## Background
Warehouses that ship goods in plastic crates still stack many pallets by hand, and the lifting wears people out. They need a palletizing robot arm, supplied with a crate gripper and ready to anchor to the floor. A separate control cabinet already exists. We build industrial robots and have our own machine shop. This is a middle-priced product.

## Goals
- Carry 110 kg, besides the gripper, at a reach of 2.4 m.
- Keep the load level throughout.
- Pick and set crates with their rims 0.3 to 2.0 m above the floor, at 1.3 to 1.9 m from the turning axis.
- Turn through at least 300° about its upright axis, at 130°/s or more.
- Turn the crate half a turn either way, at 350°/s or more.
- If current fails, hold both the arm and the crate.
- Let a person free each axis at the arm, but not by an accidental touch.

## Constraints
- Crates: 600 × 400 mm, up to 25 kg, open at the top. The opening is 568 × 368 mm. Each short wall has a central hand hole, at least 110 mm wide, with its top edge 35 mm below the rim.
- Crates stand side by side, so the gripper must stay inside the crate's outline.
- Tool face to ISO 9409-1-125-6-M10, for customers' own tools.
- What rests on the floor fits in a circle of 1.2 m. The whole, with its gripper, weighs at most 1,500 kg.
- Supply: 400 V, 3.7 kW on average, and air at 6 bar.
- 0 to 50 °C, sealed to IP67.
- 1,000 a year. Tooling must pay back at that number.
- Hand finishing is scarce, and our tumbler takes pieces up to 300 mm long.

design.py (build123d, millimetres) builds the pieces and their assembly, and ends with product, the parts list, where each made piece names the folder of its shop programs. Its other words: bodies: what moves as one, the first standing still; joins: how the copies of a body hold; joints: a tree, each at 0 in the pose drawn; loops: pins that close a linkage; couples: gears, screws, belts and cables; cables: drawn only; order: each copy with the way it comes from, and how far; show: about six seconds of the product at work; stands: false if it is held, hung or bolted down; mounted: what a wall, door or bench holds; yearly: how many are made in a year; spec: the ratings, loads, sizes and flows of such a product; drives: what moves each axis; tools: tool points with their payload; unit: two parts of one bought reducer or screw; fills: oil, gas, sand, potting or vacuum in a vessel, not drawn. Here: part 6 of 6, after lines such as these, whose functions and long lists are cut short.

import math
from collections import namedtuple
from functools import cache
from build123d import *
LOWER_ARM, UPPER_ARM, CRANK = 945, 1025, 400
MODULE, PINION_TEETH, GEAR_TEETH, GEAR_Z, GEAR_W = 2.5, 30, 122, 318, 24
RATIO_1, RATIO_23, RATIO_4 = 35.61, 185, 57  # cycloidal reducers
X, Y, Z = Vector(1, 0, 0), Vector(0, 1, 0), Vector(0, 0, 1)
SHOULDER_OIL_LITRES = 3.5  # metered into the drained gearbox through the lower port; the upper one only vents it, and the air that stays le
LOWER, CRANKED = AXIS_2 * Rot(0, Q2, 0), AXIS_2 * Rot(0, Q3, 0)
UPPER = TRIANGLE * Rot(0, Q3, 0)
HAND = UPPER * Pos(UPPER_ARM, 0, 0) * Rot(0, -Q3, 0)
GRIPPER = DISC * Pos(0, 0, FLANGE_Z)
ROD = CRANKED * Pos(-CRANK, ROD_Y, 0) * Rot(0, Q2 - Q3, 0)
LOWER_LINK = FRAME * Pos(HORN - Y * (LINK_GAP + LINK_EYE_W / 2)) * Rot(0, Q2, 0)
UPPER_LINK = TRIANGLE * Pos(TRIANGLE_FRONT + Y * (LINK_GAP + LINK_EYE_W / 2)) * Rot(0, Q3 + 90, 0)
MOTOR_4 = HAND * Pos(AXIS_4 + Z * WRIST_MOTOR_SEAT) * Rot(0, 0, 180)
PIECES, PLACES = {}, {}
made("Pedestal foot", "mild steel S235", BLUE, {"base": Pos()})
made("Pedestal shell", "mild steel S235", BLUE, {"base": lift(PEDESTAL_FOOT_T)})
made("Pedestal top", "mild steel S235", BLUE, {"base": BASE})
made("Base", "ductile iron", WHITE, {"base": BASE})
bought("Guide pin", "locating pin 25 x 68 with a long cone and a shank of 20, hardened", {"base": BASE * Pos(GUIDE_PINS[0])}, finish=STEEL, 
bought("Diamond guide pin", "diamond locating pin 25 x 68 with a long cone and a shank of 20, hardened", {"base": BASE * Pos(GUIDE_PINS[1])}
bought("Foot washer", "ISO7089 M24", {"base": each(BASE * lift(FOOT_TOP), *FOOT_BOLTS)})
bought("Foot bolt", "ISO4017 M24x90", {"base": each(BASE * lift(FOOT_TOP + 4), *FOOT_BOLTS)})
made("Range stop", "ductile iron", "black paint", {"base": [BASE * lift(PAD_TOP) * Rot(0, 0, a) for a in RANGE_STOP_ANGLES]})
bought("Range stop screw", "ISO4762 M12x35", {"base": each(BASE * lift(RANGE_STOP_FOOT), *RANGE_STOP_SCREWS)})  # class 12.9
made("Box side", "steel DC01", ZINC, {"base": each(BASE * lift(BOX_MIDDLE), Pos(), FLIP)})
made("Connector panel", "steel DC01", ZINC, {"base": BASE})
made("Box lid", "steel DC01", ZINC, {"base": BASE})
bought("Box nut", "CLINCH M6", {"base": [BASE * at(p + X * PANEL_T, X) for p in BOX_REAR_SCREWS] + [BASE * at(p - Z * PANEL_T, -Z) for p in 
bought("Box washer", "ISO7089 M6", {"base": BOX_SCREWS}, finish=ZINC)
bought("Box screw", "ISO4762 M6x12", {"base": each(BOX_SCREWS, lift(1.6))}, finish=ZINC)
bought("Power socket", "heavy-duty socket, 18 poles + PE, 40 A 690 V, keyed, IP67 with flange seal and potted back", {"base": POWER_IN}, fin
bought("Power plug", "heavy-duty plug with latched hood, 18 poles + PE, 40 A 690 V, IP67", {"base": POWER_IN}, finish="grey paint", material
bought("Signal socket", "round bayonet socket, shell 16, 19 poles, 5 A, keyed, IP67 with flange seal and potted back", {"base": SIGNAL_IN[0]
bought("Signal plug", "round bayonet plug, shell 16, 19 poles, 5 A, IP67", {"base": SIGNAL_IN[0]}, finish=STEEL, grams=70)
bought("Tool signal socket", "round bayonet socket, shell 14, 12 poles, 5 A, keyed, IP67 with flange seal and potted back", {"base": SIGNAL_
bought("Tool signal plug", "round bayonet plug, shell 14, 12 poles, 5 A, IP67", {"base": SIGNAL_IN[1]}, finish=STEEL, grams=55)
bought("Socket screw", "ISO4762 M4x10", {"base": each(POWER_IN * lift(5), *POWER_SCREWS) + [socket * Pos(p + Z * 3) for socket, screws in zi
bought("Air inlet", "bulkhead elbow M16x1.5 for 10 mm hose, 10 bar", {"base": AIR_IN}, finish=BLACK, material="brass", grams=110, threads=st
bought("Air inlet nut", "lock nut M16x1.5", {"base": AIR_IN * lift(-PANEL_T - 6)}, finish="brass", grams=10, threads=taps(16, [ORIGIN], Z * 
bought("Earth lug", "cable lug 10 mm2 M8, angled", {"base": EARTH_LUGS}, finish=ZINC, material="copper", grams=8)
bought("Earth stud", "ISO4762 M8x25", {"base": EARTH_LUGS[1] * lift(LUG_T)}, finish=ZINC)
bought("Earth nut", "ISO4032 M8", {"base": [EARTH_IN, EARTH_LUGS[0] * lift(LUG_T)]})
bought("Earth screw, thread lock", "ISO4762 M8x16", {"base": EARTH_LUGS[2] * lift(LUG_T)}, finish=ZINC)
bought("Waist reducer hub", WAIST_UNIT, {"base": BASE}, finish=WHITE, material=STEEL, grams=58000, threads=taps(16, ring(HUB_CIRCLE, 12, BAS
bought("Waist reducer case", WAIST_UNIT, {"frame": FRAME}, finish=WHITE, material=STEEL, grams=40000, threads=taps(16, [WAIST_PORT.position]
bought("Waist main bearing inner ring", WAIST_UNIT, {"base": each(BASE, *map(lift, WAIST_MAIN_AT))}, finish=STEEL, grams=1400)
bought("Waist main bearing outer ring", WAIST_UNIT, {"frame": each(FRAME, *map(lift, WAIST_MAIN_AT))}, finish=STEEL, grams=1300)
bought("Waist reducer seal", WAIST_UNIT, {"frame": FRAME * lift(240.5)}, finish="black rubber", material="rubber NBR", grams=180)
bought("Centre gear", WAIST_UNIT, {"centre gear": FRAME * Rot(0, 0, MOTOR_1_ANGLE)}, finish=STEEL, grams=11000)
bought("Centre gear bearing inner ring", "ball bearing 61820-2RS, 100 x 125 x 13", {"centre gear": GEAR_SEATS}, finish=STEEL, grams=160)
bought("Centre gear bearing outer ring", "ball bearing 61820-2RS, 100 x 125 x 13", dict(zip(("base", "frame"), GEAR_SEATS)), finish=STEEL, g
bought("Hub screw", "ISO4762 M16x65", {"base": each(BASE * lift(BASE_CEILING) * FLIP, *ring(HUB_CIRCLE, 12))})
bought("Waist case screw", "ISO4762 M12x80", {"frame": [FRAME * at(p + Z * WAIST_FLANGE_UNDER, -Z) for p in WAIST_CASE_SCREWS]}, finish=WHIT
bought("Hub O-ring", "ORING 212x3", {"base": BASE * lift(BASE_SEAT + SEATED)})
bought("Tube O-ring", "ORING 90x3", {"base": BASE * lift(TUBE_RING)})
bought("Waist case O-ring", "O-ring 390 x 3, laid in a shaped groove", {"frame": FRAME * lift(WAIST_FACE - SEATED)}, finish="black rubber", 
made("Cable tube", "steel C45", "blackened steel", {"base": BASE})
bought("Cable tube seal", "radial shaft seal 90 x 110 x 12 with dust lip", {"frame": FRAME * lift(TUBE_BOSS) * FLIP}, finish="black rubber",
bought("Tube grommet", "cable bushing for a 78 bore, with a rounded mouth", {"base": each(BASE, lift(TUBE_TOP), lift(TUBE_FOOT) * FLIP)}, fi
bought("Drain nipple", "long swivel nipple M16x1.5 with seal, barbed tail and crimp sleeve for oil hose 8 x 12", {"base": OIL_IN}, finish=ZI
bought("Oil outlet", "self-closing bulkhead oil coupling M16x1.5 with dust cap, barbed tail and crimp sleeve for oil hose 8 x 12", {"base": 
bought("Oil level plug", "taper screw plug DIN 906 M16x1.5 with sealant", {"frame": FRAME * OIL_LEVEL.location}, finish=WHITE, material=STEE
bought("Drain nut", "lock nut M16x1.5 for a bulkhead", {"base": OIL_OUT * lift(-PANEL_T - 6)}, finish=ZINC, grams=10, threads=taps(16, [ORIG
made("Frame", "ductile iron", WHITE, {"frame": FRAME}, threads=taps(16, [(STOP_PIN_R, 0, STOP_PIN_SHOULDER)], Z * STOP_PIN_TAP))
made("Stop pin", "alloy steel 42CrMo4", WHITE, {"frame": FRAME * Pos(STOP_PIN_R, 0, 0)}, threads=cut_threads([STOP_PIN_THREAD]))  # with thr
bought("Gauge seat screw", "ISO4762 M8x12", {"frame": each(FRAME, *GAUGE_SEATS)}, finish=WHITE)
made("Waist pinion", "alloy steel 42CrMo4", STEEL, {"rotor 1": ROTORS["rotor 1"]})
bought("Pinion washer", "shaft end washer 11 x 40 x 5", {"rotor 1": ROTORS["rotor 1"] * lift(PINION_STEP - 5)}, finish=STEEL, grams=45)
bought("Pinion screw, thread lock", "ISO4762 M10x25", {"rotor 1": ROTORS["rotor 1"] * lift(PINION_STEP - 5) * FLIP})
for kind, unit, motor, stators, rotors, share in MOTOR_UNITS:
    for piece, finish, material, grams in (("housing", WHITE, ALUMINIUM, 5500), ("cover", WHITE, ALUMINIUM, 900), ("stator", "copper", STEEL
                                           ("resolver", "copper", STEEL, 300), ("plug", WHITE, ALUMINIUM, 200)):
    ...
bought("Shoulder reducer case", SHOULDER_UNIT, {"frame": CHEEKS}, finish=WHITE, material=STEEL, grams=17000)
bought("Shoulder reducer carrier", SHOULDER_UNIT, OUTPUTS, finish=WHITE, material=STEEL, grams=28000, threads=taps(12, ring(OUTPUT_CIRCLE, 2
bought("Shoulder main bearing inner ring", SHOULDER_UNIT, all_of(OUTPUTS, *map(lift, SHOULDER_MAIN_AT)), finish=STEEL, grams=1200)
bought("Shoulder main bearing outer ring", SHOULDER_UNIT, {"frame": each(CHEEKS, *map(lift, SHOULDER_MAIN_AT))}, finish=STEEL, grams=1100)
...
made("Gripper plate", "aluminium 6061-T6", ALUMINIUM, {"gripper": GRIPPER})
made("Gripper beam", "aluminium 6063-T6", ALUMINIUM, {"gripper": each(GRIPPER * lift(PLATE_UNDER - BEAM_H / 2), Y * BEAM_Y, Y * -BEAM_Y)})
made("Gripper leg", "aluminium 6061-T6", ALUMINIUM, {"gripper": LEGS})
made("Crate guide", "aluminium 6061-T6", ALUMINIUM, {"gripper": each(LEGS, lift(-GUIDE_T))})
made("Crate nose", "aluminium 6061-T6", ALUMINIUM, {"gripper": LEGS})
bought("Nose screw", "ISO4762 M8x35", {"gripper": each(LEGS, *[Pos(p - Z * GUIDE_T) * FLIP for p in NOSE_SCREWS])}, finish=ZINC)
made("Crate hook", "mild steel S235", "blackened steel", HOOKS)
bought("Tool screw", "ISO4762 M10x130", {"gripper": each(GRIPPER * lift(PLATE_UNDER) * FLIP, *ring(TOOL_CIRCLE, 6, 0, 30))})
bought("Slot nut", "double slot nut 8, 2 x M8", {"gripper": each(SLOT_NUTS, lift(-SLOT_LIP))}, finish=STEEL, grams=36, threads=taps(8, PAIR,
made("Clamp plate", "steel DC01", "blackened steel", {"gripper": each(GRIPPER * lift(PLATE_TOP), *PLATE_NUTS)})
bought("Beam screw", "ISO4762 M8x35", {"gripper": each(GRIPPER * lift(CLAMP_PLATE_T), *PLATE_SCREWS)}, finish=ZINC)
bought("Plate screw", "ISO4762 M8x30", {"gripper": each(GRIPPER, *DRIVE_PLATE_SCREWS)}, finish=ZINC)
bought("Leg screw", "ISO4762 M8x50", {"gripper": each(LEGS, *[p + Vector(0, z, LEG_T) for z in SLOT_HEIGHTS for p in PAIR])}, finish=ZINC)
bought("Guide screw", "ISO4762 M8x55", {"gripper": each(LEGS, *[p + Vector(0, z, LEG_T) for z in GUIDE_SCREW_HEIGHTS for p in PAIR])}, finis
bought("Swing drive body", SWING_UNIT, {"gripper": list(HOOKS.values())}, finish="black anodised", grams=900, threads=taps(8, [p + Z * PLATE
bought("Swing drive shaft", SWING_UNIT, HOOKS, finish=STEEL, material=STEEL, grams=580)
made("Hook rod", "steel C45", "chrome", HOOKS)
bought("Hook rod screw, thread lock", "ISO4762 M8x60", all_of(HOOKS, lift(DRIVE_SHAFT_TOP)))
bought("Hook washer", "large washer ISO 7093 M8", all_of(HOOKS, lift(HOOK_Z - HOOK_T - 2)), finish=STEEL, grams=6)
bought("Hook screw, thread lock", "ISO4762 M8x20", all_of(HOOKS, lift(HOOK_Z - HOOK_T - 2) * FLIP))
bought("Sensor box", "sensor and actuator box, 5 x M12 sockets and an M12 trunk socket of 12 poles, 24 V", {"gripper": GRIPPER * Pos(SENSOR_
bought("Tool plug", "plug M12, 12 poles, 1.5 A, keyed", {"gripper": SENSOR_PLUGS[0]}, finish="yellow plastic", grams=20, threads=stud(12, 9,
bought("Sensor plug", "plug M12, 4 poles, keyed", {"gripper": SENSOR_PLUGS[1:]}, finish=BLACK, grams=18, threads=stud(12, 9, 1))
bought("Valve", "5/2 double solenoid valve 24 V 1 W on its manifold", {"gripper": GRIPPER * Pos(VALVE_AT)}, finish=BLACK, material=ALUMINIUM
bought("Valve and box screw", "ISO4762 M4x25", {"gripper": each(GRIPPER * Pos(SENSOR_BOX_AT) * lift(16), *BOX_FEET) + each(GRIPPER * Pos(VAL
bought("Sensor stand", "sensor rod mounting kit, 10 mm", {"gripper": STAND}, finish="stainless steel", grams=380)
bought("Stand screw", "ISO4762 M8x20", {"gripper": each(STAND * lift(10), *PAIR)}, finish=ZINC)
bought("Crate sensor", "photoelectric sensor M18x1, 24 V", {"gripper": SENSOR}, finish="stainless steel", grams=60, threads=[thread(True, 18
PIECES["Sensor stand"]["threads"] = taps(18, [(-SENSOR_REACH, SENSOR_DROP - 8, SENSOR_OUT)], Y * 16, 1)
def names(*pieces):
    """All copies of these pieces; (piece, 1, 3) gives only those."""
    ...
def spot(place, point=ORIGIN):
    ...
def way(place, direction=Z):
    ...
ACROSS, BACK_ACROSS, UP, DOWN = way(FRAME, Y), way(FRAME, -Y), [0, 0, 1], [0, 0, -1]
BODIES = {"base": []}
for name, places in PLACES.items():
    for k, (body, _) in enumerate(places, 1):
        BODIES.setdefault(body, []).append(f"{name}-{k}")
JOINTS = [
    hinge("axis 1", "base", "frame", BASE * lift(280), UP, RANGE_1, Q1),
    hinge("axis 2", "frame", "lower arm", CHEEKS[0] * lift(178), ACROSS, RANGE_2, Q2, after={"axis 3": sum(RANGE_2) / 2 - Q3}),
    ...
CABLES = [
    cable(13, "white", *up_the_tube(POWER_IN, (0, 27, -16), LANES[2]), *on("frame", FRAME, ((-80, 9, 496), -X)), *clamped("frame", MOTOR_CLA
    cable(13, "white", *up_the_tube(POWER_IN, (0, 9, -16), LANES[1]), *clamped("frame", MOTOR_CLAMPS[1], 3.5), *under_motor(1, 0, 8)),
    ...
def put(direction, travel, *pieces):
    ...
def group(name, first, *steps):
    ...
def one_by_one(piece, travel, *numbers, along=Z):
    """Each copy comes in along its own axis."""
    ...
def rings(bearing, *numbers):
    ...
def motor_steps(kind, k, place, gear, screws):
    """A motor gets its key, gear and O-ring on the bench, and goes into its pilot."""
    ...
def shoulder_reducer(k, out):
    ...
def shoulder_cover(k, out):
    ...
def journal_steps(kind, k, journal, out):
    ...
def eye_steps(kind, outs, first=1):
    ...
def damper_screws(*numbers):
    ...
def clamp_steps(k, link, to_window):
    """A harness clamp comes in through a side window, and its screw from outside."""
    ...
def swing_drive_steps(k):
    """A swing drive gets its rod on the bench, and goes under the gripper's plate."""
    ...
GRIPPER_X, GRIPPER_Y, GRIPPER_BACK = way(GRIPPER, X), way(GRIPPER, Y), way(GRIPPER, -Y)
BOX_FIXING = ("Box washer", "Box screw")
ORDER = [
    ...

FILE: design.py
    group("crank", ["Crank"], *one_by_one("Crank damper", 30, 2), *damper_screws(7)), put(way(CRANKED, -X), 500, "@crank"),
    group("shoulder pin", ["Shoulder pin"], put(ACROSS, 80, *rings("Shoulder bearing", 1)), put(ACROSS, 50, "Shoulder spacer")),

    put(BACK_ACROSS, 200, "@shoulder pin"), put(BACK_ACROSS, 220, "Shoulder pin screw, thread lock"), put(BACK_ACROSS, 130, "Shoulder circlip"),
    *shoulder_reducer(2, BACK_ACROSS), put(BACK_ACROSS, 200, "Crank bolt"), *shoulder_cover(2, BACK_ACROSS),
    group("upper arm", ["Upper arm"], *clamp_steps(2, UPPER, (-170, 0, 30)), *clamp_steps(3, UPPER, (90, 0, -4)),
          *one_by_one("Large damper", 50, 3), *damper_screws(5)),
    put(way(UPPER), 250, "@upper arm"), *journal_steps("Elbow", 1, "Left elbow journal", ACROSS), *journal_steps("Right elbow", 1, "Right elbow journal", BACK_ACROSS),
    put(ACROSS, 50, "Elbow cap"), put(BACK_ACROSS, 140, "Elbow spacer"),
    group("seal holder", ["Elbow seal holder"], put(ACROSS, 40, "Elbow outer seal")), put(BACK_ACROSS, 140, "@seal holder"),
    group("rod", ["Parallel rod"], *eye_steps("Rod", (ACROSS, ACROSS))), put(way(CRANKED, -X), 200, "@rod"),
    put(BACK_ACROSS, 140, "Rod pin"), put(ACROSS, 90, "Rod sleeve"), put(ACROSS, 60, "Rod sleeve screw, thread lock"), put(BACK_ACROSS, 15, "Rod lock washer"), put(BACK_ACROSS, 25, "Rod lock screw, thread lock"),
    group("wrist", ["Wrist housing"], put(BACK_ACROSS, 70, ("Link pin", 4)), *one_by_one("Motor cable clamp", 40, 4),
          group("wrist reducer", ["Wrist reducer case", "Wrist reducer carrier", "Wrist reducer seal", *rings("Wrist main bearing", 1, 2)], put(UP, 30, "Wrist case O-ring"), put(DOWN, 30, ("Diamond pin", 5)),
                *one_by_one("Grease plug", 20)),
          put(DOWN, 60, "@wrist reducer"), put(DOWN, 100, "Wrist case screw"), put(DOWN, 50, "Turning disc"), put(DOWN, 60, "Disc screw", ("Diamond pin", 6)),
          *motor_steps("Wrist motor", 1, MOTOR_4, ["Wrist input gear", "Wrist input screw, thread lock"], range(1, 5))),
    put(way(HAND, X - Z), 250, "@wrist"), *journal_steps("Wrist", 1, ("Wrist journal", 1), ACROSS), *journal_steps("Wrist", 2, ("Wrist journal", 2), BACK_ACROSS), *one_by_one("Wrist cap", 30),
    group("upper link", ["Upper link"], *eye_steps("Link", (ACROSS, BACK_ACROSS), 3)), put(BACK_ACROSS, 100, "@upper link"),
    group("triangle", ["Triangle"], *one_by_one("Link pin", 70, 2, 3), put(ACROSS, 60, *rings("Triangle bearing", 1)), put(ACROSS, 40, "Triangle seal")), put(BACK_ACROSS, 150, "@triangle"),
    put(BACK_ACROSS, 70, *rings("Triangle bearing", 2)), put(BACK_ACROSS, 50, "Triangle tab washer"), put(BACK_ACROSS, 50, "Triangle lock nut"), put(BACK_ACROSS, 70, "Triangle cap"),
    group("lower link", ["Lower link"], *eye_steps("Link", (BACK_ACROSS, BACK_ACROSS))), put(BACK_ACROSS, 80, "@lower link"),
    *one_by_one("Link cover", 40), *one_by_one("Link cover screw, thread lock", 50),
    put(ACROSS, 140, "Board spacer", "Cable transit"),
    group("measuring board", ["Measuring board"], put(ACROSS, 20, "Resolver plug", "Trunk plug", "Battery plug", ("Brake link plug", 1))), put(ACROSS, 120, "@measuring board"), put(ACROSS, 120, ("Board screw", 1, 2, 3, 4)),
    group("cover", ["Board cover"], put(ACROSS, 20, "Boot O-ring"), put(ACROSS, 20, "Button boot", "Vent", ("Bonded washer", 1, 2)), put(BACK_ACROSS, 20, "Boot nut"),
          put(ACROSS, 40, "Button guard"), put(ACROSS, 40, ("Bonded washer", 3, 4, 5, 6, 7, 8)),
          put(BACK_ACROSS, 30, "Cover spacer", "Back-up battery", "Vent nut"), put(ACROSS, 40, "Guard screw", "Battery screw", "Vent screw"),
          group("brake release board", ["Brake release board"], put(ACROSS, 20, "Brake button"), put(BACK_ACROSS, 20, ("Brake link plug", 2))),
          put(BACK_ACROSS, 50, "@brake release board"), put(BACK_ACROSS, 30, ("Board screw", 5, 6))),
    put(ACROSS, 20, "Cover gasket"), put(ACROSS, 20, "Gasket stop"), put(ACROSS, 60, "@cover"), put(ACROSS, 40, "Cover screw"),
    put([-1, 0, 0], 60, "Box side"), *[put([-1, 0, 0], 230, (piece, 1, 2, 3, 4)) for piece in BOX_FIXING],
    group("panel", ["Connector panel"], *one_by_one("Box nut", 20), put([-1, 0, 0], 60, "Power socket", "Signal socket", "Tool signal socket", "Air inlet", "Oil outlet"), put([-1, 0, 0], 50, "Socket screw"),
          put([1, 0, 0], 50, "Air inlet nut", "Drain nut", ("Earth lug", 2)), put([1, 0, 0], 50, "Earth stud"), *[put([-1, 0, 0], 30, piece) for piece in (("Earth nut", 1), ("Earth lug", 1), ("Earth nut", 2))]),
    put(UP, 220, "@panel"), *[put([-1, 0, 0], 60, (piece, 5, 6, 7, 8)) for piece in BOX_FIXING], put(UP, 60, "Box lid"), *[put(UP, 40, (piece, 9, 10, 11, 12)) for piece in BOX_FIXING],
    put([-1, 0, 0], 60, "Power plug", "Signal plug", "Tool signal plug"),
    group("gripper", ["Gripper plate"], put(DOWN, 60, "Gripper beam"), put(GRIPPER_X, 200, ("Slot nut", 13)), put(GRIPPER_X, 140, ("Slot nut", 1, 2, 5, 6, 7, 8)), put(way(GRIPPER, -X), 140, ("Slot nut", 3, 4, 9, 10, 11, 12)),
          *swing_drive_steps(1), *swing_drive_steps(2), put(UP, 30, "Clamp plate"), put(UP, 50, "Beam screw", "Plate screw"),
          put(DOWN, 40, "Crate hook"), put(DOWN, 30, "Hook washer"), put(DOWN, 40, "Hook screw, thread lock"),
          *one_by_one("Gripper leg", 40), put(GRIPPER_Y, 60, ("Leg screw", 1, 2, 3, 4, 9, 10, 11, 12)), put(GRIPPER_BACK, 60, ("Leg screw", 5, 6, 7, 8, 13, 14, 15, 16)),
          *[step for k in range(1, 5) for step in (group(f"guide {k}", [("Crate guide", k)], *one_by_one("Crate nose", 20, k), *one_by_one("Nose screw", 50, 2 * k - 1, 2 * k)), put(DOWN, 120, f"@guide {k}"))],
          put(GRIPPER_Y, 60, ("Guide screw", 1, 2, 3, 4, 9, 10, 11, 12)), put(GRIPPER_BACK, 60, ("Guide screw", 5, 6, 7, 8, 13, 14, 15, 16)),
          put(GRIPPER_Y, 50, "Sensor stand"), put(GRIPPER_Y, 50, "Stand screw"), put(UP, 50, "Crate sensor"),
          put(UP, 40, "Sensor box", "Valve", "Gripper post"), put(UP, 60, "Valve and box screw", "Sensor plug", "Tool plug"),
          group("feed-through", ["Feed-through rotor", "Feed-through ring"], put(DOWN, 30, ("Diamond pin", 7)), *one_by_one("Feed-through plug", 30)), put(UP, 100, "@feed-through")),
    *one_by_one("Torque stay", 30), *one_by_one("Stay screw, thread lock", 30),
    put(DOWN, 60, "@gripper"), put(DOWN, 160, "Tool screw"), {"put": names("Trunk strap", "Harness strap", "Cable strap"), "in_place": "tied"},
]


def join(how, piece, *hosts):
    return [[copy, host, how] for copy, host in zip(names(piece), hosts if len(hosts) > 1 else hosts * len(names(piece)))]


product = {
    "name": "Four-axis palletizing robot arm",
    "yearly": 1000,
    "pieces": PIECES,
    "bodies": BODIES,
    "joins": [
        ["Pedestal shell-1", "Pedestal foot-1", "weld"], ["Pedestal top-1", "Pedestal shell-1", "weld"],  # MAG fillet welds all round
        *join("press", "Cable tube", "Base-1"), *join("press", "Cable tube seal", "Frame-1"), *join("press", "Tube grommet", "Cable tube-1"),
        *join("tie", "Harness strap", *names("Cable clamp", "Arm cable clamp")), *join("tie", "Cable strap", *names("Motor cable clamp")), *join("tie", "Trunk strap", "Trunk clamp-1"),
        *join("press", "Tube O-ring", "Waist reducer hub-1"),  # the tube squeezes it into its groove
        *join("press", "Diamond pin", "Waist reducer hub-1", "Waist reducer case-1", *names("Shoulder reducer carrier"), "Wrist reducer carrier-1", "Turning disc-1", "Feed-through rotor-1"),
        *join("press", "Link pin", "Frame-1", "Triangle-1", "Triangle-1", "Wrist housing-1"),
        *join("press", "Shoulder case pin", *names("Shoulder reducer case")), *join("press", "Guide pin", "Pedestal top-1"), *join("press", "Diamond guide pin", "Pedestal top-1"),
        *join("press", "Elbow cap", "Lower arm-1"), *join("press", "Elbow seal holder", "Lower arm-1"), *join("press", "Box nut", "Connector panel-1"),
        *join("press", "Elbow seal", "Lower arm-1"), *join("press", "Right elbow seal", "Lower arm-1"), *join("press", "Wrist seal", "Wrist housing-1"), *join("press", "Wrist cap", "Wrist housing-1"),
        *join("press", "Triangle seal", "Triangle-1"), *join("press", "Triangle cap", "Triangle-1"), *join("press", "Elbow outer seal", "Elbow seal holder-1"),
        *join("press", "Cable transit", "Frame-1"),  # its own screws swell it in its hole
        *join("press", "Power plug", "Power socket-1"), *join("press", "Signal plug", "Signal socket-1"), *join("press", "Tool signal plug", "Tool signal socket-1"),  # a latch and two bayonets hold them
        # Only the headers are soldered; each plug pulls off its header, with which it is drawn as one
        *[j for plug in ("Resolver plug", "Trunk plug", "Battery plug") for j in join("solder", plug, "Measuring board-1")],
        *join("solder", "Brake link plug", "Measuring board-1", "Brake release board-1"), *join("solder", "Brake button", "Brake release board-1"),
    ],
    "joints": JOINTS,
    "loops": [
        {"between": ["parallel rod", "upper arm"], "at": spot(ROD, Z * LOWER_ARM), "axis": ACROSS},
        {"between": ["lower link", "triangle"], "at": spot(LOWER_LINK, Z * LOWER_ARM), "axis": ACROSS},
        {"between": ["upper link", "wrist"], "at": spot(UPPER_LINK, Z * UPPER_ARM), "axis": ACROSS},
    ],
    "couples": [
        {"follows": "centre gear", "drive": "axis 1", "ratio": -RATIO_1, "between": ["Centre gear-1", "Waist reducer case-1"], "unit": True},
        {"follows": "rotor 1", "drive": "centre gear", "ratio": -GEAR_TEETH / PINION_TEETH, "between": ["Waist pinion-1", "Centre gear-1"]},
        {"follows": "rotor 2", "drive": "axis 2", "ratio": RATIO_23, "between": ["Shoulder input gear-1", "Shoulder reducer carrier-1"], "unit": True},
        {"follows": "rotor 3", "drive": "axis 3", "ratio": -RATIO_23, "between": ["Shoulder input gear-2", "Shoulder reducer carrier-2"], "unit": True},
        {"follows": "rotor 4", "drive": "axis 4", "ratio": RATIO_4, "between": ["Wrist input gear-1", "Wrist reducer carrier-1"], "unit": True},
    ],
    # Rated is the motor's lasting torque times the ratio times 0.84; peak is what the reducer bears. With 110 kg besides the gripper, the arms' weight
    # asks 3200 N m of axis 2 and 2050 of axis 3 at most: the rod takes the upper arm's moment to axis 3, and the links the wrist's to the frame.
    "drives": [
        {"joint": "axis 1", "by": ["Main motor stator-1", "Main motor rotor-1"], "rated": 2900, "peak": 7800, "speed": 145, "brake": True},
        {"joint": "axis 2", "by": ["Main motor stator-2", "Main motor rotor-2"], "rated": 3700, "peak": 9300, "speed": 110, "brake": True},
        {"joint": "axis 3", "by": ["Main motor stator-3", "Main motor rotor-3"], "rated": 3700, "peak": 9300, "speed": 120, "brake": True},
        {"joint": "axis 4", "by": ["Wrist motor stator-1", "Wrist motor rotor-1"], "rated": 380, "peak": 1000, "speed": 400, "brake": True},
        *[{"joint": f"hook {k}", "by": [f"Swing drive body-{k}", f"Swing drive shaft-{k}"], "rated": 10, "peak": 10, "speed": 300} for k in (1, 2)],
    ],
    "tools": [{"on": "Turning disc-1", "at": spot(GRIPPER), "payload_kg": 110}],
    "fills": [{"in": f"Motor flange-{k}", "of": "mineral oil", "litres": SHOULDER_OIL_LITRES} for k in (1, 2)],
    "cables": CABLES,
    "order": ORDER,
    "show": [
        {"move": {"hook 1": 90, "hook 2": 90}, "seconds": 0.4},
        {"move": {"axis 2": -50, "axis 3": -45}, "seconds": 1},
        {"move": {"axis 1": 170, "axis 2": -70, "axis 3": -62, "axis 4": -80}, "seconds": 1.5},
        {"move": {"axis 2": -22, "axis 3": -30}, "seconds": 0.8},
        {"move": {"hook 1": 0, "hook 2": 0}, "seconds": 0.4},
        {"move": {"axis 2": -70, "axis 3": -72}, "seconds": 0.7},
        {"move": {"axis 1": 0, "axis 2": -40, "axis 3": -35, "axis 4": 0}, "seconds": 1.4},
        {"move": {"axis 2": 0, "axis 3": 0}, "seconds": 0.8},
    ],
    "stands": False,
    "mounted": ["Pedestal foot-1"],
    "spec": {"grams": 1363000, "volts": 400, "watts": 3700, "ip": 67, "celsius": [0, 50]},
}
